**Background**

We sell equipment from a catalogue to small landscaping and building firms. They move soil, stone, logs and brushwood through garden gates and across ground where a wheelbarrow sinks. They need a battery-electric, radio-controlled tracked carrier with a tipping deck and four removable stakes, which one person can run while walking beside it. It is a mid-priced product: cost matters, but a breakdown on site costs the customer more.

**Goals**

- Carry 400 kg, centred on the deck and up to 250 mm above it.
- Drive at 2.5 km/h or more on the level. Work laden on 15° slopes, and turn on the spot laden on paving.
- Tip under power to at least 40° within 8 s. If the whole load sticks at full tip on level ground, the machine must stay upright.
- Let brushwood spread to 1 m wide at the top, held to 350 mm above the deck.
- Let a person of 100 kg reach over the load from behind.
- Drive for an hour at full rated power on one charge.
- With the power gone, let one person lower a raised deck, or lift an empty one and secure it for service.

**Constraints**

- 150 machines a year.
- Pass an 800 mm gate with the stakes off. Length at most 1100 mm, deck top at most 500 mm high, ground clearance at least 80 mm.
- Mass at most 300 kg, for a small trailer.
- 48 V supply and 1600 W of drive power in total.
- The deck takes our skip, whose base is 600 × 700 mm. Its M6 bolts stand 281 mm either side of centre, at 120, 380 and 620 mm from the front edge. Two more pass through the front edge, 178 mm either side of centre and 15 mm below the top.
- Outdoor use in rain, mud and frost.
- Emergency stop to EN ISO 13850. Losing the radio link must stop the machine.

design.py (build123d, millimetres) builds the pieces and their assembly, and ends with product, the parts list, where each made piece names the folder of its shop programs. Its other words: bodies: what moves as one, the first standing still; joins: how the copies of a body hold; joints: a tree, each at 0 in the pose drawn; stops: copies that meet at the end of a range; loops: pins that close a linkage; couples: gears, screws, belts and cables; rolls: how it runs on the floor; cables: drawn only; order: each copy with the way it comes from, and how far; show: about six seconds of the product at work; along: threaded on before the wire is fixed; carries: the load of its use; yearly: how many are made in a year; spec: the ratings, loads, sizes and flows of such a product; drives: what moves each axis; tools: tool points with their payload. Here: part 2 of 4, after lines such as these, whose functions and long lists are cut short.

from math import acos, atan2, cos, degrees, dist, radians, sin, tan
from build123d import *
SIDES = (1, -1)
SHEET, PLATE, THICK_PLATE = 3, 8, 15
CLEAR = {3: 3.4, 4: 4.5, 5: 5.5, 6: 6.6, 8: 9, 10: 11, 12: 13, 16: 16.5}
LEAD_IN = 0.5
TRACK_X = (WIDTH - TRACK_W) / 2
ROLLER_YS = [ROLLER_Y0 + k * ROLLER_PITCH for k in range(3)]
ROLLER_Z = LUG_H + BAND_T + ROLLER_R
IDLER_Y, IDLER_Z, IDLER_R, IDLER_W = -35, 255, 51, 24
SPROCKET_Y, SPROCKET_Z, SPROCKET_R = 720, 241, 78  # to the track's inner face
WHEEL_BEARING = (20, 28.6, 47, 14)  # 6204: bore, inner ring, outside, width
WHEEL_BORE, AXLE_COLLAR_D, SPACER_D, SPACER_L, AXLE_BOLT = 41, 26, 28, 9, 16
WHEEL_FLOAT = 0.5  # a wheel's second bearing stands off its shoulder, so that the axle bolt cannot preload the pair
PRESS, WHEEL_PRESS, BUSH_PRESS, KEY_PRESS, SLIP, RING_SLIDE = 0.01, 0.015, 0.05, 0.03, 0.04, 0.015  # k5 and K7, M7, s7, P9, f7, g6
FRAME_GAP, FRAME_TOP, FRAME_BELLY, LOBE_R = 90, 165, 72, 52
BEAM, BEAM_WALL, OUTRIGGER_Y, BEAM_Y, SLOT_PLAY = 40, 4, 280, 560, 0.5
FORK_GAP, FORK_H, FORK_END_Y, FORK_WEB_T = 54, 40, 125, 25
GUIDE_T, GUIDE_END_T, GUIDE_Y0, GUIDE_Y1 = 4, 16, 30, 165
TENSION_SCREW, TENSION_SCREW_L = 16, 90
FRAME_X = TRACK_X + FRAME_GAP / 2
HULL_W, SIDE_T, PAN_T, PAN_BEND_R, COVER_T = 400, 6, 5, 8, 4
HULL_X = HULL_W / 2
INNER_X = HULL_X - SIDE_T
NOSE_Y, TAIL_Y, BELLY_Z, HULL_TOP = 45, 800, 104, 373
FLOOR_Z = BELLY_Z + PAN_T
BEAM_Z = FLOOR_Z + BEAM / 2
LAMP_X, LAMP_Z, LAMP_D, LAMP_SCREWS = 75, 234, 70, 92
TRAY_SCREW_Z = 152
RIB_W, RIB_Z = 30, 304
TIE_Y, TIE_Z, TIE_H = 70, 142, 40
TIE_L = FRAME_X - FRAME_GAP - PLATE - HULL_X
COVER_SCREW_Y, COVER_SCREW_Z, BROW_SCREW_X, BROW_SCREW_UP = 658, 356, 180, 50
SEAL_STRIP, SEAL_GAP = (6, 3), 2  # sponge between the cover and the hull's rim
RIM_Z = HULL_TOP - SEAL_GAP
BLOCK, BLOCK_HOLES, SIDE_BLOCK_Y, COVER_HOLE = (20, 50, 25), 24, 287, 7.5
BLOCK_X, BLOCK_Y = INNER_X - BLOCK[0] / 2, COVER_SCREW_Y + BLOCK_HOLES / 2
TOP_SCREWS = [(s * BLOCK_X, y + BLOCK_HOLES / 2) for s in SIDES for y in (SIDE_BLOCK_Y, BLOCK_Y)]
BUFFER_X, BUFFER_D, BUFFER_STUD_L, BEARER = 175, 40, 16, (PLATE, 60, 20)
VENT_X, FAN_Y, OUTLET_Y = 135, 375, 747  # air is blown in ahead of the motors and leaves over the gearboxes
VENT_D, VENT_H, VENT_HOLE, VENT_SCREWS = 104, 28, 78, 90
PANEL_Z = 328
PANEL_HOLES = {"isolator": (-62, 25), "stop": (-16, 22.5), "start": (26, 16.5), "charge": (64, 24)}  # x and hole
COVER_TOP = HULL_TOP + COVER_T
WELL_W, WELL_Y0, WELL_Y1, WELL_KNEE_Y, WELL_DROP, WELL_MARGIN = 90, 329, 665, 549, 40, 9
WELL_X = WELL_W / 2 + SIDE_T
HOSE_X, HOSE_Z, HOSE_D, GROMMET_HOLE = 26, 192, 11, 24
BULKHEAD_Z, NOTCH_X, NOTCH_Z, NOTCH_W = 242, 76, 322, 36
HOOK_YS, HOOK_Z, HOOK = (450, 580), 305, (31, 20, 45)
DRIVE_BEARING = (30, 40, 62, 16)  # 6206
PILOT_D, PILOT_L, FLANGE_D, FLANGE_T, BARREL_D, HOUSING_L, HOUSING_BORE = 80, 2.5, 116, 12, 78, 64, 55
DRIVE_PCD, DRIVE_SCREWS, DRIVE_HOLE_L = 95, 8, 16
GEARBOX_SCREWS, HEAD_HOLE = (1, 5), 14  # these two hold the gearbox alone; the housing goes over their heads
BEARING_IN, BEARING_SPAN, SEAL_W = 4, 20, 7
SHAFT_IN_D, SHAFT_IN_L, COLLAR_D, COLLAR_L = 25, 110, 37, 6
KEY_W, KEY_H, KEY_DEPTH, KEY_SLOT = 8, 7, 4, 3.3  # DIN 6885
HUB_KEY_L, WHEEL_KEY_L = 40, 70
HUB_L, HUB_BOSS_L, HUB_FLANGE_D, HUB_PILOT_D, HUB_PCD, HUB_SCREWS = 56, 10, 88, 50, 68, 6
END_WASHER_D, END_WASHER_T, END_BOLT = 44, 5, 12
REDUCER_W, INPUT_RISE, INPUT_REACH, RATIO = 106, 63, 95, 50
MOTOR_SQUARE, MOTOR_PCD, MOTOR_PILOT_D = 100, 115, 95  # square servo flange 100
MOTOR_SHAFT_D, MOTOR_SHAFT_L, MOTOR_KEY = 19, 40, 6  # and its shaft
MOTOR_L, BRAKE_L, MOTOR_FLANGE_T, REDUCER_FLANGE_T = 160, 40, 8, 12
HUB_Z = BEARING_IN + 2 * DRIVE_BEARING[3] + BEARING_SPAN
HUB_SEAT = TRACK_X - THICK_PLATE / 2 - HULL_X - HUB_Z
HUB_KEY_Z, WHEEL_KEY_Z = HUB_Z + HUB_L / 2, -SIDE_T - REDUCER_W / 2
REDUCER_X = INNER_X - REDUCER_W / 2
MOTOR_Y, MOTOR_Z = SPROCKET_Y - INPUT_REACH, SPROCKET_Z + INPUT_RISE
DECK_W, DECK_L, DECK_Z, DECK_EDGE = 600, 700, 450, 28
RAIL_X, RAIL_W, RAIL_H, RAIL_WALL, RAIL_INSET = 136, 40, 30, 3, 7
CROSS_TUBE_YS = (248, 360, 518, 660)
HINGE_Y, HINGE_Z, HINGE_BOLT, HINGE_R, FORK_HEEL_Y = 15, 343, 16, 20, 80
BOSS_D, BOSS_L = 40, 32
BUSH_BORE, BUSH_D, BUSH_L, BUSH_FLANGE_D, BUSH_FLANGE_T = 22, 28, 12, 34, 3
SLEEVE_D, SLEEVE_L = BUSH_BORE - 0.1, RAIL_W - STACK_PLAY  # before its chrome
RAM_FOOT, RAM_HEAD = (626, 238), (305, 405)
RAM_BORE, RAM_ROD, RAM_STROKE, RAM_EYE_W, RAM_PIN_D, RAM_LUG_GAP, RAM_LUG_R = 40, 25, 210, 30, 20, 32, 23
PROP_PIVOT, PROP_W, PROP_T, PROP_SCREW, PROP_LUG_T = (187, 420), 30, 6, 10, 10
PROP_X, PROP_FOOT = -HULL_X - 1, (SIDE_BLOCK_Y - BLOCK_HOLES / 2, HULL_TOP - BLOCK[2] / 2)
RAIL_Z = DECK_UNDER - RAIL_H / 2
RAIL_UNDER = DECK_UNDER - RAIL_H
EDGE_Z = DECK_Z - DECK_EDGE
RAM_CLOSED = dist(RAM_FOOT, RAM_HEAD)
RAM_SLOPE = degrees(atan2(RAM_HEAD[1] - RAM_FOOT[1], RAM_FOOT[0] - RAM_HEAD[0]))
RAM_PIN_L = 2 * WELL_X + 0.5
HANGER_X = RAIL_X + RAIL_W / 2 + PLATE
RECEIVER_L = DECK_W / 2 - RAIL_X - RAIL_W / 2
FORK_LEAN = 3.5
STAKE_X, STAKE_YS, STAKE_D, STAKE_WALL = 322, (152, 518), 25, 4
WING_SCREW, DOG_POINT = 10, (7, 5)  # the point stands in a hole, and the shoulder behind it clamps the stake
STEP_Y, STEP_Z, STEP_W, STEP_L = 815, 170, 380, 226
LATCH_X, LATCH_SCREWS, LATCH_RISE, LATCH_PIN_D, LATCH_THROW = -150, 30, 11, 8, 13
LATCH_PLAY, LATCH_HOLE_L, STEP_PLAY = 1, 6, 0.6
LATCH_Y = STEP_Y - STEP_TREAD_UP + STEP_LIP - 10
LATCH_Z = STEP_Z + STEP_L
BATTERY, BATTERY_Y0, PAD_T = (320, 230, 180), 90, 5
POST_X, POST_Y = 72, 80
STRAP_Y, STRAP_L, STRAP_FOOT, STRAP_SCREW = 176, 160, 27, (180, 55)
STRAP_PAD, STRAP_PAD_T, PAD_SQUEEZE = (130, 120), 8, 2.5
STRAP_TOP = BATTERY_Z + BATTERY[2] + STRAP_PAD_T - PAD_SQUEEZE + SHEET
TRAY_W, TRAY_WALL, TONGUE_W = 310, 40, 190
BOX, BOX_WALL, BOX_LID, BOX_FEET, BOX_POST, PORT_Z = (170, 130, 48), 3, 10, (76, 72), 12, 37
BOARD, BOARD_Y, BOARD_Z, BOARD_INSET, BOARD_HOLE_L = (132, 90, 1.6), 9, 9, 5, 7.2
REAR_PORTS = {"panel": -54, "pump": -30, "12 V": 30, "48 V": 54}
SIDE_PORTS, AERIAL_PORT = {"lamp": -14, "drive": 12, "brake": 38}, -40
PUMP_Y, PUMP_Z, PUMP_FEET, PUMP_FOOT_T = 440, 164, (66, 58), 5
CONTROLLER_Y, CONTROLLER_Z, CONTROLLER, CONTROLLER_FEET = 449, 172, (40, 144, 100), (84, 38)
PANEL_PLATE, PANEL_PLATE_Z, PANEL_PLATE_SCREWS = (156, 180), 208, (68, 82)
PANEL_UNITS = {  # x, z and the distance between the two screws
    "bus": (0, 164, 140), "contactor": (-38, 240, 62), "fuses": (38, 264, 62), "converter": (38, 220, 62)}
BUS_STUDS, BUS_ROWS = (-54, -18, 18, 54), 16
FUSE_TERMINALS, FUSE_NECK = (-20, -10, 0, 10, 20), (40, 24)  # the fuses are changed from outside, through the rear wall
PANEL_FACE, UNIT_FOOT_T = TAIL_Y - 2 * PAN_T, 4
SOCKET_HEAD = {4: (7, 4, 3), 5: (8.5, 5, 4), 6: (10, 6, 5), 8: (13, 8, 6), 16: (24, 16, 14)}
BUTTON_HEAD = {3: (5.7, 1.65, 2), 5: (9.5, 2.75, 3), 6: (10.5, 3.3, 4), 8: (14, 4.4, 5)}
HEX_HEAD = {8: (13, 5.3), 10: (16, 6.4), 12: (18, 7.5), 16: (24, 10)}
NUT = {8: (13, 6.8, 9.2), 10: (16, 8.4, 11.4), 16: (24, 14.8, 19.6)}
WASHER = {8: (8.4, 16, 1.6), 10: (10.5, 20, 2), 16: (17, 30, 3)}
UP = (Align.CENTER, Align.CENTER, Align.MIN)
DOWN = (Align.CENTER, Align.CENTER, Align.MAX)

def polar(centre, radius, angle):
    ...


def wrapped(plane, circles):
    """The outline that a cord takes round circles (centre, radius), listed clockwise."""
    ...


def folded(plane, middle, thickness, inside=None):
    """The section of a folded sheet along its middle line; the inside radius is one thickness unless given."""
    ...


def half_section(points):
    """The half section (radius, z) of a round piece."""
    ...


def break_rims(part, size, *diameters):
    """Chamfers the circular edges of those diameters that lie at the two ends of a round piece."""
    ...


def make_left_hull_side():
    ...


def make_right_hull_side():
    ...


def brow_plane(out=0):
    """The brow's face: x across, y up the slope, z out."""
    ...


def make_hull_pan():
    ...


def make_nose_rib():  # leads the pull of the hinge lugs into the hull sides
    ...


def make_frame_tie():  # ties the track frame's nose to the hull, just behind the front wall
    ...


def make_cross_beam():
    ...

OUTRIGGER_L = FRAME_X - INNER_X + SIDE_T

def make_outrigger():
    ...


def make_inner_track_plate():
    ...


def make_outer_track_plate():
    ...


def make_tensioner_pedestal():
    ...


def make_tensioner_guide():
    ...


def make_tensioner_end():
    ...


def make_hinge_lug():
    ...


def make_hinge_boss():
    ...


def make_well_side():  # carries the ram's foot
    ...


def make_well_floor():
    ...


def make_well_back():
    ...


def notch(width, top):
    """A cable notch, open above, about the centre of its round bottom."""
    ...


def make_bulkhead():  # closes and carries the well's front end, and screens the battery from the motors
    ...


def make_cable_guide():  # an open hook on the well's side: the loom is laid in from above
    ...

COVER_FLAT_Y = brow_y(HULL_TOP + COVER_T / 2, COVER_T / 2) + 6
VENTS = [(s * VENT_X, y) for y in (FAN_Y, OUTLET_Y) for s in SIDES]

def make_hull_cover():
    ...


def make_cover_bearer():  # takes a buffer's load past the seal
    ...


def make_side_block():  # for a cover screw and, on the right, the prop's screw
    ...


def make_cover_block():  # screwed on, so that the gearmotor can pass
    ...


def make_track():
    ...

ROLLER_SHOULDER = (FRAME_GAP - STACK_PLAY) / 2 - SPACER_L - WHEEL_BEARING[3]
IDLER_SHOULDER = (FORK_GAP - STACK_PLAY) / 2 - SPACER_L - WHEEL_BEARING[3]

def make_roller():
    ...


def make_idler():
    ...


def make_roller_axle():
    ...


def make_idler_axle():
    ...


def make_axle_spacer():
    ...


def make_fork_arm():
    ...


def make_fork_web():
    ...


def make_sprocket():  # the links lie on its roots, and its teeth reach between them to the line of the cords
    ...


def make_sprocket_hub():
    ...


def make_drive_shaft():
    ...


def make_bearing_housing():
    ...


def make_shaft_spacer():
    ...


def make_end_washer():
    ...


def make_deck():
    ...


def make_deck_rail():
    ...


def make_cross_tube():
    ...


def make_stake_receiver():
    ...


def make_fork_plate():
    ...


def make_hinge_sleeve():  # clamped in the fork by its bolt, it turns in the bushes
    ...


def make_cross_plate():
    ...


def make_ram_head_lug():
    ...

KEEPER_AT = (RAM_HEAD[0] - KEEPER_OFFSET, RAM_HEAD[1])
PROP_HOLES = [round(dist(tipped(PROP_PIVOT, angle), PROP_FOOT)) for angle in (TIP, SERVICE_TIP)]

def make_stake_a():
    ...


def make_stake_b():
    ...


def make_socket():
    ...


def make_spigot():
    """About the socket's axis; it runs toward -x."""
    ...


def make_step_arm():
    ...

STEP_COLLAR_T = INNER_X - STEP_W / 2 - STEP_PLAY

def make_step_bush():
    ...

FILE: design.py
# ---------------------------------------------------------------- battery bay and electrics

def make_battery_tray():
    mid = SHEET / 2
    front, rear, wall = BATTERY_Y0 - 1 - mid, BATTERY_Y0 + BATTERY[1] + 1 + mid, NOSE_Y + PAN_T + mid
    with BuildPart() as tray:
        extrude(folded(Plane.YZ, [(front, TRAY_WALL), (front, mid), (rear, mid), (rear, TRAY_WALL)], SHEET), amount=TRAY_W / 2, both=True)
        with Locations((0, front, 0)):
            Box(TONGUE_W + 4 * SHEET, 6 * SHEET, TRAY_WALL, align=UP, mode=Mode.SUBTRACT)
        tongue = [(wall, TRAY_SCREW_Z - FLOOR_Z + 15), (wall, mid), (front + 4 * SHEET, mid)]
        extrude(folded(Plane.YZ, tongue, SHEET, 2 * SHEET), amount=TONGUE_W / 2, both=True)
        with BuildSketch(Plane.XZ.offset(-wall)):
            with Locations(*[(s * LAMP_X, TRAY_SCREW_Z - FLOOR_Z) for s in SIDES]):
                Circle(CLEAR[8] / 2)
        extrude(amount=SHEET, both=True, mode=Mode.SUBTRACT)
    return tray.part


def soft_pad(size, thickness):
    with BuildPart() as pad:
        with BuildSketch():
            RectangleRounded(*size, 8)
        extrude(amount=thickness)
    return pad.part


def make_battery_pad():
    return soft_pad((TRAY_W, BATTERY[1] - 2 * SHEET), PAD_T)


def make_strap_pad():
    return soft_pad(STRAP_PAD, STRAP_PAD_T)


def make_battery_strap():
    mid = SHEET / 2
    x, top = BATTERY[0] / 2 + 1 + mid, STRAP_TOP - FLOOR_Z - mid
    middle = [(-x - STRAP_FOOT, mid), (-x, mid), (-x, top), (x, top), (x, mid), (x + STRAP_FOOT, mid)]
    with BuildPart() as strap:
        extrude(folded(Plane.XZ, middle, SHEET), amount=STRAP_L / 2, both=True)
        with GridLocations(2 * STRAP_SCREW[0], 2 * STRAP_SCREW[1], 2, 2):
            Hole(CLEAR[6] / 2)  # wide, for the folds between them
        with GridLocations(2 * BOX_FEET[0], 2 * BOX_FEET[1], 2, 2):
            Hole(3 / 2)  # M3
    return strap.part


PANEL_UNIT_SCREWS = [(x + s * span / 2, z) for x, z, span in PANEL_UNITS.values() for s in SIDES]


def make_electrics_plate():
    with BuildPart() as plate:
        with BuildSketch(Plane.XZ):
            RectangleRounded(*PANEL_PLATE, 5)
            with GridLocations(2 * PANEL_PLATE_SCREWS[0], 2 * PANEL_PLATE_SCREWS[1], 2, 2):
                Circle(CLEAR[5] / 2, mode=Mode.SUBTRACT)
            with Locations(*[(x, z - PANEL_PLATE_Z) for x, z in PANEL_UNIT_SCREWS]):
                Circle(4 / 2, mode=Mode.SUBTRACT)  # M4
            with Locations((PANEL_UNITS["fuses"][0], PANEL_UNITS["fuses"][1] - PANEL_PLATE_Z)):
                RectangleRounded(FUSE_NECK[0] + 1, FUSE_NECK[1] + 1, 3, mode=Mode.SUBTRACT)
        extrude(amount=-PAN_T)
    return plate.part


BOARD_HOLES = [(sx * (BOARD[0] / 2 - BOARD_INSET), sy * (BOARD[1] / 2 - BOARD_INSET)) for sx in SIDES for sy in SIDES]
HANDS = ("left", "right")
BOARD_PLUGS = {  # where the lead of each socket plugs in
    **{name: (0.8 * x, 29) for name, x in REAR_PORTS.items()},
    **{f"{hand} {name}": (s * 58, y - BOARD_Y) for hand, s in zip(HANDS, SIDES) for name, y in SIDE_PORTS.items()}, "receiver": (25, -38)}


def make_relay_board():
    with BuildPart() as board:
        with BuildSketch():
            Rectangle(*BOARD[:2])
            with Locations(*BOARD_HOLES):
                Circle(3.2 / 2, mode=Mode.SUBTRACT)
        extrude(amount=BOARD[2])
    return board.part


# ---------------------------------------------------------------- bought units

def make_reducer_case():  # about its output axis; its output flange and bore are those of size 063
    half, side = REDUCER_W / 2, 72
    with BuildPart() as case:
        with BuildSketch(Plane.YZ):
            with Locations((0, 15)):
                RectangleRounded(2 * side, 2 * side + 30, 14)
        extrude(amount=half - 5, both=True)
        with Locations(*[(x, 0, 15) for x in (-30, -18, -6, 6, 18, 30)]):  # cooling ribs
            with Locations((0, 0, side + 15), (0, 0, -side - 15)):
                Box(6, 2 * side, 10, mode=Mode.SUBTRACT)
            with Locations((0, side, 0)):
                Box(6, 10, 2 * side + 30, mode=Mode.SUBTRACT)
        Cylinder(56, REDUCER_W, rotation=(0, 90, 0))
        Cylinder(PILOT_D / 2 - 0.02, REDUCER_W + 6, rotation=(0, 90, 0))
        for end in (0, -1):
            chamfer(case.faces().sort_by(Axis.X)[end].edges(), 1)
        with BuildSketch(Plane((0, -side, INPUT_RISE), x_dir=(1, 0, 0), z_dir=(0, -1, 0))):
            Circle(35)
        extrude(amount=INPUT_REACH - side)
        flange = Plane((0, -INPUT_REACH, INPUT_RISE), x_dir=(1, 0, 0), z_dir=(0, -1, 0))
        with BuildSketch(flange):
            RectangleRounded(MOTOR_SQUARE, MOTOR_SQUARE, 8)
            with PolarLocations(MOTOR_PCD / 2, 4, 45):
                Circle(8 / 2, mode=Mode.SUBTRACT)
        extrude(amount=-REDUCER_FLANGE_T)
        with Locations(flange):
            CounterBoreHole(12.55, MOTOR_PILOT_D / 2, 3.5, INPUT_REACH + 60)
            Hole(16.05, MOTOR_SHAFT_L + 8)
        Cylinder(56, 44, rotation=(0, 90, 0), mode=Mode.SUBTRACT)
        Cylinder(20.05, REDUCER_W + 6, rotation=(0, 90, 0), mode=Mode.SUBTRACT)
        with Locations((0, 0, INPUT_RISE)):
            Cylinder(19, 90, rotation=(90, 0, 0), mode=Mode.SUBTRACT)
        for s in SIDES:
            with BuildSketch(Plane.YZ.offset(s * half)):
                with PolarLocations(DRIVE_PCD / 2, DRIVE_SCREWS, 180 / DRIVE_SCREWS):
                    Circle(8 / 2)
            extrude(amount=-s * DRIVE_HOLE_L, mode=Mode.SUBTRACT)
    return case.part


def make_output_gear():  # with its hollow shaft
    with BuildPart() as gear:
        Cylinder(20, REDUCER_W + 6)
        Cylinder(30, 43.8)
        Cylinder(INPUT_RISE - 13, 30)
        Hole(SHAFT_IN_D / 2)
        break_rims(gear, 1, SHAFT_IN_D)
        Box(SHAFT_IN_D / 2 + KEY_SLOT, KEY_W, REDUCER_W + 6, align=(Align.MIN, Align.CENTER, Align.CENTER), mode=Mode.SUBTRACT)
    return gear.part


def make_input_pinion():
    with BuildPart() as pinion:
        with Locations((0, 0, 4)):
            Cylinder(12.5, INPUT_REACH + 55.8, align=UP)
            Cylinder(16, MOTOR_SHAFT_L + 3, align=UP)
        with Locations((0, 0, INPUT_REACH - 39.9), (0, 0, INPUT_REACH + 39.9)):  # its bearings
            Cylinder(18.9, 10)
        Cylinder(MOTOR_SHAFT_D / 2 + 0.02, MOTOR_SHAFT_L + 2, align=UP, mode=Mode.SUBTRACT)
        break_rims(pinion, LEAD_IN, MOTOR_SHAFT_D)
        Box(MOTOR_KEY, MOTOR_SHAFT_D / 2 + 2.8, MOTOR_SHAFT_L + 2, align=(Align.CENTER, Align.MIN, Align.MIN), mode=Mode.SUBTRACT)
    return pinion.part


def make_motor_housing():  # flange at z = 0, lead box toward +y
    with BuildPart() as housing:
        with BuildSketch():
            RectangleRounded(MOTOR_SQUARE, MOTOR_SQUARE, 8)
            with PolarLocations(MOTOR_PCD / 2, 4, 45):
                Circle(CLEAR[8] / 2, mode=Mode.SUBTRACT)
        extrude(amount=-MOTOR_FLANGE_T)
        Cylinder((MOTOR_PILOT_D - SLIP) / 2, 3, align=UP)
        Cylinder(45, MOTOR_L, align=DOWN)
        with Locations((0, 0, -8)), PolarLocations(46, 20):
            Box(6, 4, MOTOR_L - 20, align=DOWN)
        with Locations((0, 56, -115)):
            Box(50, 30, 50)
            with Locations((12, 4, -25), (-12, 4, -25)):
                Cylinder(8, 8, align=DOWN)
        with Locations((0, 0, -14)):
            Cylinder(41, MOTOR_L - 28, align=DOWN, mode=Mode.SUBTRACT)
        Hole(10.05)
    return housing.part


def make_motor_stator():  # laminations, end windings and the ring of Hall sensors
    with BuildPart() as stator:
        revolve(half_section([(24.5, -40), (28, -40), (28, -24), (38, -24), (38, -40), (41, -40), (41, -120), (38, -120), (38, -136), (28, -136),
                              (28, -126), (20, -126), (20, -124), (28, -124), (28, -120), (24.5, -120)]), Axis.Z)
    return stator.part


def make_motor_rotor():  # with its key
    with BuildPart() as rotor:
        revolve(half_section([(0, MOTOR_SHAFT_L), (MOTOR_SHAFT_D / 2, MOTOR_SHAFT_L), (MOTOR_SHAFT_D / 2, 3), (10, 3), (10, -14.2), (13, -14.2),
                              (13, -40), (24, -40), (24, -120), (13, -120), (13, 14.2 - MOTOR_L), (10, 14.2 - MOTOR_L), (10, -MOTOR_L - 20),
                              (0, -MOTOR_L - 20)]), Axis.Z)
        with Locations((0, 0, 6)):
            Box(MOTOR_KEY, MOTOR_SHAFT_D / 2 + 2.5, MOTOR_SHAFT_L - 10, align=(Align.CENTER, Align.MIN, Align.MIN))
    return rotor.part


def make_brake_magnet():  # coil, springs and armature
    with BuildPart() as magnet:
        Cylinder(43, BRAKE_L, align=DOWN)
        Cylinder(34, 7.4, align=DOWN, mode=Mode.SUBTRACT)
        Cylinder(12, 24, align=DOWN, mode=Mode.SUBTRACT)
        with Locations((0, 26, -BRAKE_L)):
            Cylinder(6, 6, align=DOWN)
        with Locations((0, 0, -BRAKE_L)):  # hand release, which latches open for towing
            Cylinder(10, 6, align=DOWN)
            Box(12, 58, 5, align=(Align.CENTER, Align.MAX, Align.MAX))
    return magnet.part


def make_brake_disc():
    with BuildPart() as disc:
        with Locations((0, 0, -0.2)):
            Cylinder(32, 7, align=DOWN)
        Hole(10)
    return disc.part


RAM_PORT, RAM_SPOUT_L, RAM_SPOUT_LEAN = (34, 38, 70), 20, 15
RAM_SPOUTS = [Pos(s * RAM_PORT[0], *RAM_PORT[1:]) * Rot(90 + RAM_SLOPE + RAM_SPOUT_LEAN, 0, 0) for s in SIDES]  # they point down and to the rear, into the hoses' bow


def ram_eye(width):
    with BuildPart() as eye:
        Cylinder(20, width)
        Hole(RAM_PIN_D / 2)
        break_rims(eye, 1, 40, RAM_PIN_D)
    return eye.part


def make_ram_barrel():  # foot pin at the origin, axis along z; with its load-holding valve
    outside, end = RAM_BORE / 2 + 5, RAM_CLOSED - 50
    with BuildPart() as barrel:
        add(ram_eye(WELL_W - 2), rotation=(0, 90, 0))
        with Locations((0, 0, 12)):
            Box(RAM_EYE_W, 30, 20, align=UP)
        with Locations((0, 0, 32)):
            Cylinder(outside, end - 32, align=UP)
        with Locations((0, 37, RAM_PORT[2])):
            Box(40, 30, 50)
            Cylinder(9, 28, rotation=(-90, 0, 0), align=UP)  # release knob: it lets the deck down without power
        with Locations((0, *RAM_PORT[1:])):
            Cylinder(8, 2 * RAM_PORT[0] + 16, rotation=(0, 90, 0))
        with Locations(*RAM_SPOUTS):
            Cylinder(7, RAM_SPOUT_L, align=UP)
        with Locations((0, 32, RAM_PORT[2])):
            Cylinder(5, end - 35 - RAM_PORT[2], align=UP)
        with Locations((0, 30, end - 35)):
            Box(18, 18, 18)
        with Locations((0, 0, 45)):
            Cylinder(RAM_BORE / 2, RAM_STROKE + 27.5, align=UP, mode=Mode.SUBTRACT)
            Cylinder(RAM_ROD / 2 + 0.05, end, align=UP, mode=Mode.SUBTRACT)
    return barrel.part


def make_ram_rod():
    with BuildPart() as rod:
        with Locations((0, 0, 47)):
            Cylinder(RAM_BORE / 2 - 0.05, 25, align=UP)
            Cylinder(RAM_ROD / 2, RAM_CLOSED - 47 - 13, align=UP)
        with Locations((0, 0, RAM_CLOSED)):
            add(ram_eye(RAM_EYE_W), rotation=(0, 90, 0))
    return rod.part


PUMP_PORT, PUMP_STUDS, PUMP_PLUG = (18, 0, 60), ((99, 76, 16), (121, 76, 16)), (-16, -45, 36)
RELIEF_AT, RELIEF_HEX, RELIEF_CAP = (12, -45, 18), (22, 8), (7, 22)


def make_pump_unit():  # motor, manifold with gear pump and valves, tank; about the motor's axis
    foot = FLOOR_Z - PUMP_Z
    with BuildPart() as pump:
        with Locations((0, 0, foot)):
            Box(2 * PUMP_FEET[0] + 18, 2 * PUMP_FEET[1] + 18, PUMP_FOOT_T, align=UP)
            with GridLocations(2 * PUMP_FEET[0], 2 * PUMP_FEET[1], 2, 2):
                Hole(CLEAR[5] / 2, PUMP_FOOT_T)
            Box(54, 90, 103, align=UP)
        with Locations(Plane.YZ):
            Cylinder(41, 146, align=UP)
            Cylinder(48, 146, align=DOWN)
        with Locations((-105, -32, 20)):  # filler and breather
            Cylinder(13, 42, align=UP)
        with Locations((0, 45, 20), (0, 45, -20)):  # valve coils
            Cylinder(16, 84, rotation=(90, 0, 0))
        with Locations((110, 48, 16)):  # start relay
            Box(46, 36, 40)
        with Locations(*PUMP_STUDS):  # under their caps
            Cylinder(6, 14, rotation=(90, 0, 0), align=UP)
        for s in SIDES:  # G1/4 elbows
            with Locations((s * PUMP_PORT[0], PUMP_PORT[1] - 22, 45)):
                Box(17, 18, 24, align=UP)
            with Locations((s * PUMP_PORT[0], *PUMP_PORT[1:])):
                Cylinder(7, 16, rotation=(90, 0, 0), align=UP)
        with Locations(PUMP_PLUG):
            Cylinder(7, 16, rotation=(90, 0, 0))
        relief = Plane(RELIEF_AT, x_dir=(1, 0, 0), z_dir=(0, -1, 0))  # relief valve of the lowering port: it keeps the ram's pull within what the prop bears
        with BuildSketch(relief):
            RegularPolygon(RELIEF_HEX[0] / 2, 6, major_radius=False)
        extrude(amount=RELIEF_HEX[1])
        with Locations(relief):
            Cylinder(*RELIEF_CAP, align=UP)
    return pump.part


POST_H = 22


def make_battery():
    with BuildPart() as battery:
        Box(*BATTERY, align=UP)
        fillet(battery.edges().filter_by(Axis.Y), 6)
        with Locations((0, POST_Y, BATTERY[2])), GridLocations(2 * POST_X, 0, 2, 1):
            Cylinder(14, 4, align=UP)
            Cylinder(4, POST_H, align=UP)
        with Locations((POST_X, POST_Y, BATTERY[2] + POST_H - 10)):  # lug of the minus lead, under its cap
            Box(18, 36, 10, align=UP)
    return battery.part


def make_main_fuse():  # on the battery's plus post
    with BuildPart() as fuse:
        Box(24, 36, POST_H - 4, align=UP)
        Hole(4)
    return fuse.part


CONTROLLER_PORTS = {"hall": 24, "phases": 0, "signal": -24}


def make_controller():  # base on z = 0, x along the hull
    high, long, wide = CONTROLLER
    with BuildPart() as controller:
        Box(2 * CONTROLLER_FEET[0] + 12, wide, 4, align=UP)
        with GridLocations(2 * CONTROLLER_FEET[0], 2 * CONTROLLER_FEET[1], 2, 2):
            Hole(CLEAR[5] / 2, 4)
        Box(long, wide, high, align=UP)
        with Locations((0, 0, high)), GridLocations(0, 10, 1, 9):
            Box(long, 5, 6, align=DOWN, mode=Mode.SUBTRACT)
        with Locations(*[(-long / 2, y, 22) for y in CONTROLLER_PORTS.values()], (long / 2, 0, 12), (long / 2, 0, 27)):
            Cylinder(6.5, 12, rotation=(0, 90, 0))
    return controller.part


def footed(span, size):
    """A moulded case on two screw feet, standing on z = 0."""
    with BuildPart() as case:
        Box(span + 10, 16, UNIT_FOOT_T, align=UP)
        with GridLocations(span, 0, 2, 1):
            Hole(CLEAR[4] / 2, UNIT_FOOT_T)
        Box(span - 12, *size, align=UP)
    return case.part


def make_bus_bars():  # a fuse to each plus branch lies under the cover
    with BuildPart() as bars:
        add(footed(PANEL_UNITS["bus"][2], (52, 24)))
        with GridLocations(0, 2 * BUS_ROWS, 1, 2), Locations(*[(x, 0) for x in BUS_STUDS]):
            Cylinder(7, 30, align=UP)
    return bars.part


def make_contactor():
    with BuildPart() as contactor:
        add(footed(PANEL_UNITS["contactor"][2], (66, 44)))
        with Locations((-10, 20), (10, -6)):
            Cylinder(5, 56, align=UP)
        with Locations((15, 22)):
            Box(12, 10, 50, align=UP)
    return contactor.part


FUSE_MOUTH, CAP_LIP, CAP_SQUEEZE = (FUSE_NECK[0] - 6, FUSE_NECK[1] - 6), 2.5, 0.5


def make_fuse_block():
    with BuildPart() as block:
        add(footed(PANEL_UNITS["fuses"][2], (36, 20)))
        with Locations(*[(x, 0) for x in FUSE_TERMINALS]):
            Box(8, 18, 30, align=UP)
        with BuildSketch():
            RectangleRounded(*FUSE_NECK, 3)
        extrude(amount=-2 * PAN_T)
        with BuildSketch():
            RectangleRounded(*FUSE_MOUTH, 1)
        extrude(amount=-2 * PAN_T, mode=Mode.SUBTRACT)
        with GridLocations(10, 0, 3, 1):  # the fuses
            Box(5, 14, 5, align=DOWN)
    return block.part


def make_fuse_cap():  # the wall's outer face is z = 0
    with BuildPart() as cap:
        with BuildSketch():
            RectangleRounded(FUSE_NECK[0] + 10, FUSE_NECK[1] + 10, 6)
        extrude(amount=2.5)
        with BuildSketch():
            RectangleRounded(*[size + 2 * CAP_SQUEEZE for size in FUSE_MOUTH], 1 + CAP_SQUEEZE)
            Rectangle(*[size + 2 * (CAP_SQUEEZE - CAP_LIP) for size in FUSE_MOUTH], mode=Mode.SUBTRACT)
        extrude(amount=-4)
    return cap.part


def make_converter():
    with BuildPart() as converter:
        add(footed(PANEL_UNITS["converter"][2], (40, 24)))
        with Locations((0, 0, 24)), GridLocations(0, 8, 1, 3):
            Box(30, 4, 4, align=DOWN, mode=Mode.SUBTRACT)
    return converter.part


def panel_part(hole, behind):
    """The bezel, barrel and back of a part in the rear wall; the wall's outer face is z = 0."""
    with BuildPart() as part:
        Cylinder(hole / 2 + 4, 4, align=UP)
        Cylinder(hole / 2 - 0.25, behind, align=DOWN)
    return part.part


def make_stop_button():
    with BuildPart() as button:
        add(panel_part(PANEL_HOLES["stop"][1], 44))
        revolve(half_section([(0, 4), (9, 4), (9, 16), (20, 16), (20, 22), (14, 27), (0, 28)]), Axis.Z)
    return button.part


def make_start_button():
    with BuildPart() as button:
        add(panel_part(PANEL_HOLES["start"][1], 34))
        Cylinder(6, 6, align=UP)
    return button.part

def make_isolator():
    with BuildPart() as isolator:
        add(panel_part(PANEL_HOLES["isolator"][1], 44))
        Cylinder(9, 16, align=UP)
        with Locations((0, 0, 14)):
            Box(8, 40, 14, align=UP)
    return isolator.part


def make_charge_socket():
    with BuildPart() as socket:
        add(panel_part(PANEL_HOLES["charge"][1], 34))
        Cylinder(13, 14, align=UP)
    return socket.part


def make_panel_nut(size):
    with BuildPart() as nut:
        with BuildSketch():
            RegularPolygon(size / 2 + 3, 6, major_radius=False)
            Circle(size / 2, mode=Mode.SUBTRACT)
        extrude(amount=5)
    return nut.part


def make_aerial():
    with BuildPart() as aerial:
        revolve(half_section([(0, -12), (6, -12), (6, 0), (20, 0), (20, 8), (15, 14), (0, 14)]), Axis.Z)
    return aerial.part


def make_vent():  # air passes under the hood and over an upstand
    r, bore = VENT_D / 2, VENT_HOLE / 2 - 2.5
    with BuildPart() as vent:
        revolve(half_section([(bore, 0), (r, 0), (r, 3), (bore + 2, 3), (bore + 2, 14), (bore, 14)]), Axis.Z)
        revolve(half_section([(0, VENT_H - 3), (r - 2, VENT_H - 3), (r - 2, 11), (r, 11), (r, VENT_H - 2), (r - 2, VENT_H), (0, VENT_H)]), Axis.Z)
        with PolarLocations(VENT_SCREWS / 2, 4):
            Cylinder(4.5, VENT_H, align=UP)
        with GridLocations(VENT_SCREWS, 0, 2, 1):
            Hole(CLEAR[4] / 2)
    return vent.part


FAN_L = 28


def make_fan_vent():
    r = VENT_HOLE / 2 - 0.5
    with BuildPart() as fan:
        Cylinder(r, FAN_L, align=DOWN)
        Hole(r - 2)
        with Locations((0, 0, -FAN_L)):
            Cylinder(15, 20, align=UP)
            with PolarLocations(r / 2, 3, 180):
                Box(r - 2, 4, 3, align=UP)
        add(make_vent())
    return fan.part


def make_rim_seal():
    width, thickness = SEAL_STRIP
    with BuildPart() as seal:
        with BuildSketch():
            with Locations((0, COVER_FLAT_Y)):
                Rectangle(HULL_W, TAIL_Y - COVER_FLAT_Y, align=(Align.CENTER, Align.MIN))
                Rectangle(HULL_W - 2 * width, TAIL_Y - COVER_FLAT_Y - width, align=(Align.CENTER, Align.MIN), mode=Mode.SUBTRACT)
        extrude(amount=-thickness)
    return seal.part


def make_well_seal():
    width, thickness = SEAL_STRIP
    with BuildPart() as seal:
        with BuildSketch():
            Rectangle(WELL_W + 2 * width, WELL_Y1 - WELL_Y0 + 2 * width)
            Rectangle(WELL_W, WELL_Y1 - WELL_Y0, mode=Mode.SUBTRACT)
        extrude(amount=-thickness)
    return seal.part


def make_edge_trim():
    top = RIM_Z - NOTCH_Z - 3
    with BuildPart() as trim:
        extrude(notch(NOTCH_W + 10, top), amount=PAN_T / 2 + 1.5, both=True)
        extrude(notch(NOTCH_W + 10, top), amount=PAN_T / 2, both=True, mode=Mode.SUBTRACT)
        extrude(notch(NOTCH_W, top), amount=PAN_T / 2, both=True)
        extrude(notch(NOTCH_W - 4, top), amount=PAN_T, both=True, mode=Mode.SUBTRACT)
    return trim.part


LID_SCREWS = [(sx * (BOX[0] - BOX_POST) / 2 - sx, sy * (BOX[1] - BOX_POST) / 2 - sy) for sx in SIDES for sy in SIDES]
PORTS = {  # each socket's place in the box's wall, and the way it faces
    **{name: ((x, BOX[1] / 2, PORT_Z), (0, 1, 0)) for name, x in REAR_PORTS.items()},
    **{f"{hand} {name}": ((s * BOX[0] / 2, y, PORT_Z), (s, 0, 0)) for hand, s in zip(HANDS, SIDES) for name, y in SIDE_PORTS.items()},
    "aerial": ((-BOX[0] / 2, AERIAL_PORT, PORT_Z), (-1, 0, 0))}


def make_control_box():
    with BuildPart() as box:
        with BuildSketch():
            RectangleRounded(*BOX[:2], 6)
        extrude(amount=BOX[2])
        offset(amount=-BOX_WALL, openings=box.faces().sort_by(Axis.Z)[-1])
        with Locations(*LID_SCREWS):
            Cylinder(BOX_POST / 2, BOX[2], align=UP)
            with Locations((0, 0, BOX[2])):
                Hole(4 / 2, 14)
        with Locations(*[(x, y + BOARD_Y) for x, y in BOARD_HOLES]):
            Cylinder(3.5, BOARD_Z, align=UP)
            with Locations((0, 0, BOARD_Z)):
                Hole(3 / 2, BOARD_HOLE_L)
        with Locations(*[(sx * BOX_FEET[0], sy * (BOX_FEET[1] - 2)) for sx in SIDES for sy in SIDES]):
            Box(14, 16, 3, align=UP)
        with GridLocations(2 * BOX_FEET[0], 2 * BOX_FEET[1], 2, 2):
            Hole(CLEAR[3] / 2, 3)
        with Locations(*[Plane(at, z_dir=way) for at, way in PORTS.values()]):
            Hole(12.2 / 2, BOX_WALL)
    return box.part


def make_control_box_lid():  # with its seal
    with BuildPart() as lid:
        with BuildSketch():
            RectangleRounded(*BOX[:2], 6)
        extrude(amount=BOX_LID)
        offset(amount=-BOX_WALL, openings=lid.faces().sort_by(Axis.Z)[0])
        with Locations(*LID_SCREWS):
            Cylinder(BOX_POST / 2, BOX_LID, align=UP)
            Hole(CLEAR[4] / 2)
    return lid.part


RECEIVER_AT, RECEIVER_SIZE = (-20, -50), (46, 22, 15)


def make_radio_receiver():
    with BuildPart() as receiver:
        Box(*RECEIVER_SIZE, align=UP)
        fillet(receiver.edges().filter_by(Axis.Z), 2)
    return receiver.part


def make_tilt_sensor():  # on the relay board: the top speed is halved downhill
    with BuildPart() as sensor:
        Box(12, 12, 3, align=UP)
    return sensor.part


def make_tipping_label():  # on the flat of the deck's rear edge
    with BuildPart() as label:
        Box(160, 18, 0.5, align=UP)
    return label.part


def make_grommet():
    bore, groove, face = HOSE_D / 2 + 0.5, GROMMET_HOLE / 2, SHEET / 2
    with BuildPart() as grommet:
        revolve(half_section([(bore, 0), (groove, 0), (groove, face), (groove + 2, face), (groove, face + 3), (bore + 1, face + 3), (bore, face + 2)]), Axis.Z)
        mirror(about=Plane.XY)
    return grommet.part


SOCKET_BACK, SOCKET_FLANGE_T, SOCKET_NOSE, PLUG_END = 10, 3, 12, 32


def make_box_socket():  # the wall's outer face is z = 0
    with BuildPart() as socket:
        with Locations((0, 0, -SOCKET_BACK)):
            Cylinder(12 / 2, SOCKET_BACK + SOCKET_NOSE, align=UP)
        with BuildSketch():
            RegularPolygon(7.5, 6, major_radius=False)
        extrude(amount=SOCKET_FLANGE_T)
    return socket.part


def make_box_plug():  # as it sits on its socket
    with BuildPart() as plug:
        revolve(half_section([(6, 4), (7.5, 4), (7.5, 15), (6.5, 15), (6.5, 24), (4, PLUG_END), (0, PLUG_END), (0, SOCKET_NOSE), (6, SOCKET_NOSE)]), Axis.Z)
    return plug.part


LAMP_DEPTH, LAMP_FLANGE_T, LENS_SEAT_D, LENS_SEAT_L = 30, 4, 62, 6
LED_RING, LEDS = 21, 9


def make_lamp_body():
    """Its flange lies against the inside of the front wall, at z = 0."""
    with BuildPart() as body:
        with BuildSketch():
            Circle(LAMP_D / 2 + 4)
            SlotCenterToCenter(LAMP_SCREWS, 20, rotation=90)
            with GridLocations(0, LAMP_SCREWS, 1, 2):
                Circle(CLEAR[8] / 2, mode=Mode.SUBTRACT)
        extrude(amount=-LAMP_FLANGE_T)
        Cylinder(LAMP_D / 2, LAMP_DEPTH, align=DOWN)
        Cylinder(LENS_SEAT_D / 2, LENS_SEAT_L, align=DOWN, mode=Mode.SUBTRACT)
        with Locations((LAMP_D / 2, 0, -20)):
            Cylinder(6, 12, rotation=(0, 90, 0))
    return body.part


def make_lamp_lens():
    with BuildPart() as lens:
        Cylinder(LAMP_D / 2, PAN_T + 2, align=UP)
        chamfer(lens.edges().sort_by(Axis.Z)[-1], 1.5)
        Cylinder(LENS_SEAT_D / 2 - 0.05, LENS_SEAT_L - 1, align=DOWN)
        with Locations((0, 0, PAN_T + 2)):
            for radius, count in ((LED_RING, LEDS), (8, 3)):
                with PolarLocations(radius, count, 90):
                    Cone(6.5, 3.5, 3, align=UP)
    return lens.part


def make_latch_body():
    with BuildPart() as body:
        Box(LATCH_SCREWS + 26, 16, LATCH_RISE + 6, align=UP)
        fillet(body.edges().filter_by(Axis.X).group_by(Axis.Z)[-1], 6)
        with Locations((0, 0, LATCH_RISE)):
            Cylinder(LATCH_PIN_D / 2 + 0.05, 60, rotation=(0, 90, 0), mode=Mode.SUBTRACT)
        with Locations((17, 0, LATCH_RISE)):
            Box(5 + LATCH_THROW, 5.2, 10, align=UP, mode=Mode.SUBTRACT)
        with GridLocations(LATCH_SCREWS, 0, 2, 1):
            Cylinder(4 / 2, LATCH_HOLE_L, align=UP, mode=Mode.SUBTRACT)
    return body.part


def make_latch_bolt():
    handle = 17 - LATCH_THROW / 2
    with BuildPart() as bolt:
        with Locations(Plane.YZ.offset(-HULL_X - LATCH_X - 4)):
            with Locations((0, LATCH_RISE)):
                Cylinder(LATCH_PIN_D / 2, 72, align=UP)
        chamfer(bolt.edges().sort_by(Axis.X)[0], 1.5)
        with Locations((handle, 0, LATCH_RISE)):
            Cylinder(2.5, 10, align=UP)
            with Locations((0, 0, 8)):
                Cone(7, 4, 8, align=UP)
    return bolt.part


def make_buffer():
    with BuildPart() as buffer:
        Cylinder(BUFFER_D / 2, RAIL_UNDER - COVER_TOP, align=UP)
        fillet(buffer.edges().sort_by(Axis.Z)[-1], 3)
        Cylinder(8 / 2, BUFFER_STUD_L, align=DOWN)
    return buffer.part


def make_tube_plug():
    bore = STAKE_D / 2 - STAKE_WALL
    with BuildPart() as plug:
        Cylinder(STAKE_D / 2, 4, align=UP)
        fillet(plug.edges().sort_by(Axis.Z)[-1], 2)
        Cylinder(bore - 1.2, 14, align=DOWN)
        with Locations(*[(0, 0, -4 * k) for k in (1, 2, 3)]):
            Cylinder(bore + 0.04, 0.8)  # ribs as they lie squeezed in the tube; as sold they are 0.8 larger
        Cylinder(bore - 2.4, 14, align=DOWN, mode=Mode.SUBTRACT)
    return plug.part


def make_hinge_bush():
    with BuildPart() as bush:
        Cylinder(BUSH_FLANGE_D / 2, BUSH_FLANGE_T, align=UP)
        Cylinder((BUSH_D + BUSH_PRESS) / 2, BUSH_L, align=DOWN)
        Hole(BUSH_BORE / 2)
    return bush.part


def make_lip_seal(shaft, seat):
    bore, outside = shaft / 2, seat / 2 + 0.15  # its rubber rim is oversize
    with BuildPart() as seal:
        revolve(half_section([(bore, 1), (bore + 3, 1), (bore + 3, 4), (outside - 3, 4), (outside - 3, 0), (outside, 0), (outside, SEAL_W), (bore, SEAL_W)]), Axis.Z)
    return seal.part


# ---------------------------------------------------------------- standard parts

def make_bearing_inner(bore, middle, outside, width):  # with the row of balls
    with BuildPart() as inner:
        Cylinder(middle / 2, width, align=UP)
        with Locations((0, 0, width / 2)):
            Cylinder(outside / 2 - 4, width / 2)
        Hole(bore / 2)
    return inner.part


def make_bearing_outer(bore, middle, outside, width):  # with its race and seals
    with BuildPart() as outer:
        Cylinder(outside / 2, width, align=UP)
        Hole(middle / 2 + 0.1)
        break_rims(outer, 0.3, outside)
        with Locations((0, 0, width / 2)):
            Cylinder(outside / 2 - 3.97, width / 2 + 0.06, mode=Mode.SUBTRACT)
    return outer.part


def make_key(length):
    with BuildPart() as key:
        with BuildSketch(Plane.YZ):
            SlotOverall(length, KEY_W, rotation=90)
        extrude(amount=KEY_H)
    return key.part


def shank_points(size, length):
    tip = min(0.6, 0.12 * size)
    return [(0, -length), (size / 2 - tip, -length), (size / 2, tip - length), (size / 2, 0)]


def keyed_screw(points, height, key):
    with BuildPart() as screw:
        revolve(half_section(points), Axis.Z)
        with BuildSketch(Plane.XY.offset(height)):
            RegularPolygon(key / 2, 6, major_radius=False)
        extrude(amount=-0.55 * height, mode=Mode.SUBTRACT)
    return screw.part


def make_socket_screw(size, length):
    d, h, key = SOCKET_HEAD[size]
    return keyed_screw(shank_points(size, length) + [(d / 2, 0), (d / 2, 0.9 * h), (0.44 * d, h), (0, h)], h, key)


def make_button_screw(size, length):
    d, h, key = BUTTON_HEAD[size]
    return keyed_screw(shank_points(size, length) + [(d / 2, 0), (d / 2, 0.15 * h), (0.45 * d, 0.4 * h), (0.25 * d, h), (0, h)], h, key)


def hexagon(flats, height):
    with BuildPart() as prism:
        with BuildSketch():
            RegularPolygon(flats / 2, 6, major_radius=False)
        extrude(amount=height)
        revolve(half_section([(0, 0), (flats / 2, 0), (0.6 * flats, 0.08 * flats), (0.6 * flats, height - 0.08 * flats), (flats / 2, height), (0, height)]),
                Axis.Z, mode=Mode.INTERSECT)
    return prism.part


def make_hex_bolt(size, length):
    with BuildPart() as bolt:
        add(hexagon(*HEX_HEAD[size]))
        revolve(half_section(shank_points(size, length) + [(0, 0)]), Axis.Z)
    return bolt.part


def make_nut(size, lock=False):
    flats, height, overall = NUT[size]
    with BuildPart() as nut:
        add(hexagon(flats, height))
        if lock:
            with Locations((0, 0, height)):
                Cone(0.47 * flats, 0.4 * flats, overall - height, align=UP)
        Hole(size / 2)
    return nut.part


def make_washer(bore, outside, thickness):
    with BuildPart() as washer:
        Cylinder(outside / 2, thickness, align=UP)
        Hole(bore / 2)
    return washer.part


WELD_NUT = (17, 8)  # M10: across flats, height


def make_weld_nut():
    with BuildPart() as nut:
        add(hexagon(*WELD_NUT))
        Hole(WING_SCREW / 2)
    return nut.part


WING_SCREW_L, PROP_SCREW_L = 15, 25


def make_wing_screw(length, dog_point=False):
    r, point = WING_SCREW / 2, DOG_POINT[0] / 2
    end = -length - DOG_POINT[1]
    shank = [(0, end), (point - LEAD_IN, end), (point, end + LEAD_IN), (point, -length), (r, -length), (r, 0)] if dog_point else shank_points(WING_SCREW, length)
    with BuildPart() as screw:
        revolve(half_section(shank + [(8, 0), (6.5, 9), (0, 9)]), Axis.Z)
        wing = wrapped(Plane.XZ, [((0, 1), 0), ((0, 8), 0), ((10.5, 10), 6.5)])
        extrude(wing, amount=1.5, both=True)
        extrude(mirror(wing, Plane.YZ, mode=Mode.PRIVATE), amount=1.5, both=True)
    return screw.part


# ---------------------------------------------------------------- places

def across(x, y, z, way=1):
    """A place whose z runs across the machine, toward +x or -x, and whose x points to the rear."""
    return Location(Plane((x, y, z), x_dir=(0, 1, 0), z_dir=(way, 0, 0)))


def lengthwise(x, y, z, way=1):
    """A place whose z points to the rear (1) or to the front (-1)."""
    return Location(Plane((x, y, z), x_dir=(1, 0, 0), z_dir=(0, way, 0)))


def corners(dx, dy):
    return [(sx * dx, sy * dy) for sx in SIDES for sy in SIDES]


def bolt_circle(diameter, count, z):
    return [Pos(*polar((0, 0), diameter / 2, (k + 0.5) * 360 / count), z) for k in range(count)]


def drive_screws(gearbox, z):
    return [at for k, at in enumerate(bolt_circle(DRIVE_PCD, DRIVE_SCREWS, z)) if (k in GEARBOX_SCREWS) == gearbox]


FLIP = Rot(180, 0, 0)
ROLLERS = [across(s * TRACK_X, y, ROLLER_Z, s) for s in SIDES for y in ROLLER_YS]
IDLERS = [across(s * TRACK_X, IDLER_Y, IDLER_Z, s) for s in SIDES]
WHEEL_SEATS = [wheel * end * Pos(0, 0, shoulder) for wheels, shoulder in ((ROLLERS, ROLLER_SHOULDER), (IDLERS, IDLER_SHOULDER))
               for wheel in wheels for end in (Pos(), FLIP)]
DRIVES = [across(s * HULL_X, SPROCKET_Y, SPROCKET_Z, s) for s in SIDES]
DRIVE_SEATS = [drive * Pos(0, 0, z) for drive in DRIVES for z in (BEARING_IN, HUB_Z - DRIVE_BEARING[3])]
MOTORS = [lengthwise(s * REDUCER_X, MOTOR_Y, MOTOR_Z) for s in SIDES]
CONTROLLERS = [across(s * INNER_X, CONTROLLER_Y, CONTROLLER_Z, -s) for s in SIDES]
LAMPS = [lengthwise(s * LAMP_X, NOSE_Y + PAN_T, LAMP_Z, -1) * Rot(0, 0, 90 - 90 * s) for s in SIDES]
HINGES = [across(s * RAIL_X, HINGE_Y, HINGE_Z, s) for s in SIDES]
RAM_WAY = (0, (RAM_HEAD[0] - RAM_FOOT[0]) / RAM_CLOSED, (RAM_HEAD[1] - RAM_FOOT[1]) / RAM_CLOSED)
RAM = Location(Plane((0, *RAM_FOOT), x_dir=(1, 0, 0), z_dir=RAM_WAY))
KEEPERS = [across(RAM_PIN_L - WELL_X, *RAM_FOOT), across(HANGER_X, *KEEPER_AT)]
STAKES = [(s, y, hand) for s in SIDES for y, hand in zip(STAKE_YS, (1, -1))]  # hand: the side its wing screw is on, along y
STEP = Pos(0, STEP_Y, STEP_Z) * Rot(90, 0, 0)
STEP_PIVOTS = [across(s * INNER_X, STEP_Y, STEP_Z, -s) for s in SIDES]
LATCH = Pos(LATCH_X, LATCH_Y, LATCH_Z)
PROP_BUSH = across(PROP_X + STEP_PLAY + STEP_COLLAR_T, *PROP_PIVOT, -1)
PROP_STOW = (PROP_PIVOT[0] + PROP_HOLES[-1], PROP_PIVOT[1])
CONTROL_BOX = Pos(0, STRAP_Y, STRAP_TOP)
BOX_SOCKETS = {name: CONTROL_BOX * Location(Plane(at, z_dir=way)) for name, (at, way) in PORTS.items()}
PANEL = {name: lengthwise(x, PANEL_FACE, z, -1) for name, (x, z, _) in PANEL_UNITS.items()}
REAR_WALL = {name: lengthwise(x, TAIL_Y, PANEL_Z) for name, (x, _) in PANEL_HOLES.items()}
BIG_WASHER = (8.4, 24, 2)


def outward(side):
    return Rot(0, 0, 90 - 90 * side)


if __name__ == "__main__":
    outrigger, inner_plate, outer_plate, track = make_outrigger(), make_inner_track_plate(), make_outer_track_plate(), make_track()
    pedestal, guide, guide_end = make_tensioner_pedestal(), make_tensioner_guide(), make_tensioner_end()
    hinge_lug, hinge_boss, hinge_bush, well_side, head_lug = make_hinge_lug(), make_hinge_boss(), make_hinge_bush(), make_well_side(), make_ram_head_lug()
    roller, roller_axle, idler, idler_axle, spacer = make_roller(), make_roller_axle(), make_idler(), make_idler_axle(), make_axle_spacer()
    wheel_inner, wheel_outer, wheel_seal = make_bearing_inner(*WHEEL_BEARING), make_bearing_outer(*WHEEL_BEARING), make_lip_seal(SPACER_D, WHEEL_BEARING[2])
    drive_inner, drive_outer = make_bearing_inner(*DRIVE_BEARING), make_bearing_outer(*DRIVE_BEARING)
    fork_arm, fork_web, sprocket, hub, shaft = make_fork_arm(), make_fork_web(), make_sprocket(), make_sprocket_hub(), make_drive_shaft()
    housing, shaft_spacer, end_washer, seal = make_bearing_housing(), make_shaft_spacer(), make_end_washer(), make_lip_seal(*DRIVE_BEARING[1:3])
    hub_key, wheel_key = make_key(HUB_KEY_L), make_key(WHEEL_KEY_L)
    case, output_gear, input_pinion = make_reducer_case(), make_output_gear(), make_input_pinion()
    motor, stator, rotor, magnet, disc = make_motor_housing(), make_motor_stator(), make_motor_rotor(), make_brake_magnet(), make_brake_disc()
    rail, cross_tube, receiver, fork_plate = make_deck_rail(), make_cross_tube(), make_stake_receiver(), make_fork_plate()
    stake_a, stake_b, socket, spigot, plug = make_stake_a(), make_stake_b(), make_socket(), make_spigot(), make_tube_plug()
    step_arm, step_bush, buffer, controller = make_step_arm(), make_step_bush(), make_buffer(), make_controller()
    cable_guide, box_socket, box_plug = make_cable_guide(), make_box_socket(), make_box_plug()
    lamp_body, lamp_lens, weld_nut, wing_screw = make_lamp_body(), make_lamp_lens(), make_weld_nut(), make_wing_screw(WING_SCREW_L, dog_point=True)
    lock_nut = {size: make_nut(size, lock=True) for size in NUT}
    washer = {size: make_washer(*WASHER[size]) for size in WASHER}
    roller_out, fork_out, hinge_out = FRAME_GAP / 2 + PLATE, FORK_GAP / 2 + PLATE, RAIL_W / 2 + PLATE
    on_shoulder = Pos(0, 0, WHEEL_FLOAT / 2)  # each wheel lies against its outboard bearing

    assembly = Compound(children=[
        Pos() * make_hull_pan(),  # Hull pan-1
        Pos(HULL_X - SIDE_T / 2, 0, 0) * make_left_hull_side(),  # Left hull side-1
        Pos(SIDE_T / 2 - HULL_X, 0, 0) * make_right_hull_side(),  # Right hull side-1
        Pos(0, NOSE_Y + PAN_T + RIB_W / 2, RIB_Z) * make_nose_rib(),  # Nose rib-1
        Pos(0, BEAM_Y, BEAM_Z) * make_cross_beam(),  # Cross beam-1
        *[Pos(s * (FRAME_X - OUTRIGGER_L / 2), OUTRIGGER_Y, BEAM_Z) * outrigger for s in SIDES],  # Outrigger
        *[Pos(s * (HULL_X + TIE_L / 2), TIE_Y, TIE_Z) * make_frame_tie() for s in SIDES],  # Frame tie
        *[Pos(s * (FRAME_X - FRAME_GAP - PLATE / 2), 0, 0) * inner_plate for s in SIDES],  # Inner track plate
        *[Pos(s * (FRAME_X + PLATE / 2), 0, 0) * outer_plate for s in SIDES],  # Outer track plate
        *[Pos(s * TRACK_X, 0, 0) * pedestal for s in SIDES],  # Tensioner pedestal
        *[Pos(s * TRACK_X, 0, 0) * guide for s in SIDES],  # Tensioner guide
        *[Pos(s * TRACK_X, GUIDE_Y1, IDLER_Z) * guide_end for s in SIDES],  # Tensioner end
        *[Pos(s * RAIL_X, 0, 0) * hinge_lug for s in SIDES],  # Hinge lug
        *[hinge * hinge_boss for hinge in HINGES],  # Hinge boss
        *[hinge * end * Pos(0, 0, BOSS_L / 2) * hinge_bush for hinge in HINGES for end in (Pos(), FLIP)],  # Hinge bush
        *[Pos(s * (WELL_X - SIDE_T / 2), 0, 0) * well_side for s in SIDES],  # Well side
        Pos() * make_well_floor(),  # Well floor-1
        Pos(0, WELL_Y1, FLOOR_Z) * make_well_back(),  # Well back-1
        Pos(0, WELL_Y0 - PAN_T / 2, 0) * make_bulkhead(),  # Bulkhead-1
        *[Pos(s * NOTCH_X, WELL_Y0 - PAN_T / 2, NOTCH_Z) * make_edge_trim() for s in SIDES],  # Edge trim
        *[lengthwise(s * HOSE_X, WELL_KNEE_Y, HOSE_Z) * make_grommet() for s in SIDES],  # Grommet
        *[Pos(s * WELL_X, y, HOOK_Z) * outward(s) * cable_guide for s in SIDES for y in HOOK_YS],  # Cable guide
        *[Pos(s * (INNER_X - BEARER[0] / 2), STAKE_YS[1], HULL_TOP) * make_cover_bearer() for s in SIDES],  # Cover bearer
        *[Pos(s * BLOCK_X, SIDE_BLOCK_Y, HULL_TOP) * make_side_block() for s in SIDES],  # Side block
        *[Pos(s * BLOCK_X, BLOCK_Y, HULL_TOP) * make_cover_block() for s in SIDES],  # Cover block
        *[across(s * HULL_X, COVER_SCREW_Y, COVER_SCREW_Z, s) * make_button_screw(6, 16) for s in SIDES],  # Block screw
        Pos() * make_hull_cover(),  # Hull cover-1
        Pos(0, 0, HULL_TOP) * make_rim_seal(),  # Rim seal-1
        Pos(0, (WELL_Y0 + WELL_Y1) / 2, HULL_TOP) * make_well_seal(),  # Well seal-1
        *[Pos(x, y, COVER_TOP) * make_button_screw(6, 12) for x, y in TOP_SCREWS],  # Cover screw
        *[Location(brow_plane(COVER_T)) * Pos(s * BROW_SCREW_X, BROW_SCREW_UP) * make_button_screw(5, 10) for s in SIDES],  # Brow screw
        *[Pos(s * BUFFER_X, STAKE_YS[1], COVER_TOP) * buffer for s in SIDES],  # Buffer
        *[Pos(s * BUFFER_X, STAKE_YS[1], HULL_TOP) * FLIP * lock_nut[8] for s in SIDES],  # Lock nut M8
        *[Pos(s * VENT_X, FAN_Y, COVER_TOP) * outward(s) * make_fan_vent() for s in SIDES],  # Fan vent
        *[Pos(s * VENT_X, OUTLET_Y, COVER_TOP) * make_vent() for s in SIDES],  # Outlet vent
        *[Pos(x + s * VENT_SCREWS / 2, y, COVER_TOP + VENT_H) * make_socket_screw(4, 35) for x, y in VENTS for s in SIDES],  # Vent screw

        *[Pos(s * TRACK_X, 0, 0) * track for s in SIDES],  # Track
        *[place * on_shoulder * roller for place in ROLLERS],  # Roller
        *[place * roller_axle for place in ROLLERS],  # Roller axle
        *[place * on_shoulder * idler for place in IDLERS],  # Idler
        *[place * idler_axle for place in IDLERS],  # Idler axle
        *[seat * wheel_inner for seat in WHEEL_SEATS],  # Wheel bearing inner
        *[seat * wheel_outer for seat in WHEEL_SEATS],  # Wheel bearing outer
        *[seat * Pos(0, 0, WHEEL_BEARING[3]) * spacer for seat in WHEEL_SEATS],  # Axle spacer
        *[seat * Pos(0, 0, WHEEL_BEARING[3]) * wheel_seal for seat in WHEEL_SEATS],  # Wheel seal
        *[place * Pos(0, 0, roller_out + WASHER[16][2]) * make_socket_screw(AXLE_BOLT, 130) for place in ROLLERS],  # Roller bolt
        *[place * Pos(0, 0, roller_out) * washer[16] for place in ROLLERS],  # Washer M16
        *[place * FLIP * Pos(0, 0, roller_out) * lock_nut[16] for place in ROLLERS],  # Lock nut M16
        *[place * Pos(0, 0, fork_out + WASHER[16][2]) * make_hex_bolt(AXLE_BOLT, 100) for place in IDLERS],  # Idler bolt
        *[place * end * Pos(0, 0, fork_out) * washer[16] for place in IDLERS for end in (Pos(), FLIP)],  # Washer M16
        *[place * FLIP * Pos(0, 0, fork_out + WASHER[16][2]) * lock_nut[16] for place in IDLERS],  # Lock nut M16
        *[Pos(s * TRACK_X + arm * (FORK_GAP + PLATE) / 2, IDLER_Y, IDLER_Z) * fork_arm for s in SIDES for arm in SIDES],  # Fork arm
        *[Pos(s * TRACK_X, FORK_END_Y - FORK_WEB_T / 2, IDLER_Z) * fork_web for s in SIDES],  # Fork web
        *[lengthwise(s * TRACK_X, FORK_END_Y + TENSION_SCREW_L, IDLER_Z) * make_hex_bolt(TENSION_SCREW, TENSION_SCREW_L) for s in SIDES],  # Tension screw
        *[lengthwise(s * TRACK_X, GUIDE_Y1 + GUIDE_END_T, IDLER_Z) * make_nut(TENSION_SCREW) for s in SIDES],  # Tension nut

        *[drive * housing for drive in DRIVES],  # Bearing housing
        *[drive * shaft for drive in DRIVES],  # Drive shaft
        *[seat * drive_inner for seat in DRIVE_SEATS],  # Drive bearing inner
        *[seat * drive_outer for seat in DRIVE_SEATS],  # Drive bearing outer
        *[drive * Pos(0, 0, BEARING_IN + DRIVE_BEARING[3]) * shaft_spacer for drive in DRIVES],  # Shaft spacer
        *[drive * Pos(0, 0, HOUSING_L - SEAL_W) * seal for drive in DRIVES],  # Shaft seal
        *[drive * Pos(SHAFT_IN_D / 2 - KEY_DEPTH, 0, WHEEL_KEY_Z) * wheel_key for drive in DRIVES],  # Reducer key
        *[drive * Pos(DRIVE_BEARING[0] / 2 - KEY_DEPTH, 0, HUB_KEY_Z) * hub_key for drive in DRIVES],  # Hub key
        *[drive * Pos(0, 0, HUB_Z) * hub for drive in DRIVES],  # Sprocket hub
        *[drive * Pos(0, 0, HUB_Z + HUB_SEAT) * sprocket for drive in DRIVES],  # Sprocket
        *[drive * at * make_socket_screw(8, 25) for drive in DRIVES for at in bolt_circle(HUB_PCD, HUB_SCREWS, HUB_Z + HUB_SEAT + THICK_PLATE)],  # Sprocket screw
        *[drive * Pos(0, 0, HUB_Z + HUB_L) * end_washer for drive in DRIVES],  # End washer
        *[drive * Pos(0, 0, HUB_Z + HUB_L + END_WASHER_T) * make_hex_bolt(END_BOLT, 30) for drive in DRIVES],  # End bolt
        *[drive * at * make_socket_screw(8, 30) for drive in DRIVES for at in drive_screws(False, FLANGE_T)],  # Housing screw
        *[drive * at * make_socket_screw(8, 20) for drive in DRIVES for at in drive_screws(True, 0)],  # Gearbox screw
        *[Pos(s * REDUCER_X, SPROCKET_Y, SPROCKET_Z) * case for s in SIDES],  # Reducer case
        *[drive * Pos(0, 0, WHEEL_KEY_Z) * output_gear for drive in DRIVES],  # Output gear
        *[place * input_pinion for place in MOTORS],  # Input pinion
        *[place * motor for place in MOTORS],  # Motor housing
        *[place * stator for place in MOTORS],  # Motor stator
        *[place * rotor for place in MOTORS],  # Motor rotor
        *[place * Pos(0, 0, -MOTOR_L) * magnet for place in MOTORS],  # Brake magnet

        *[place * Pos(0, 0, -MOTOR_L) * disc for place in MOTORS],  # Brake disc
        *[place * at * FLIP * make_socket_screw(8, 20) for place in MOTORS for at in bolt_circle(MOTOR_PCD, 4, -MOTOR_FLANGE_T)],  # Motor screw

        Pos() * make_deck(),  # Deck-1
        lengthwise(0, DECK_L, EDGE_Z + 11) * make_tipping_label(),  # Tipping label-1
        *[Pos(s * RAIL_X, DECK_L / 2, RAIL_Z) * rail for s in SIDES],  # Deck rail
        *[Pos(0, y, RAIL_Z) * cross_tube for y in CROSS_TUBE_YS],  # Cross tube
        *[Pos(s * (DECK_W - RECEIVER_L) / 2, y, RAIL_Z) * outward(s) * receiver for s, y, _ in STAKES],  # Stake receiver
        *[Pos(s * RAIL_X + face * (RAIL_W + PLATE) / 2, 0, 0) * fork_plate for s in SIDES for face in (s, -s)],  # Fork plate
        Pos(0, 0, EDGE_Z) * Rot(-FORK_LEAN, 0, 0) * make_cross_plate(),  # Cross plate-1
        *[Pos(s * (RAM_LUG_GAP + PLATE) / 2, 0, 0) * head_lug for s in SIDES],  # Ram head lug
        *[hinge * Pos(0, 0, -SLEEVE_L / 2) * make_hinge_sleeve() for hinge in HINGES],  # Hinge sleeve
        *[hinge * FLIP * Pos(0, 0, hinge_out) * make_socket_screw(HINGE_BOLT, 80) for hinge in HINGES],  # Hinge bolt
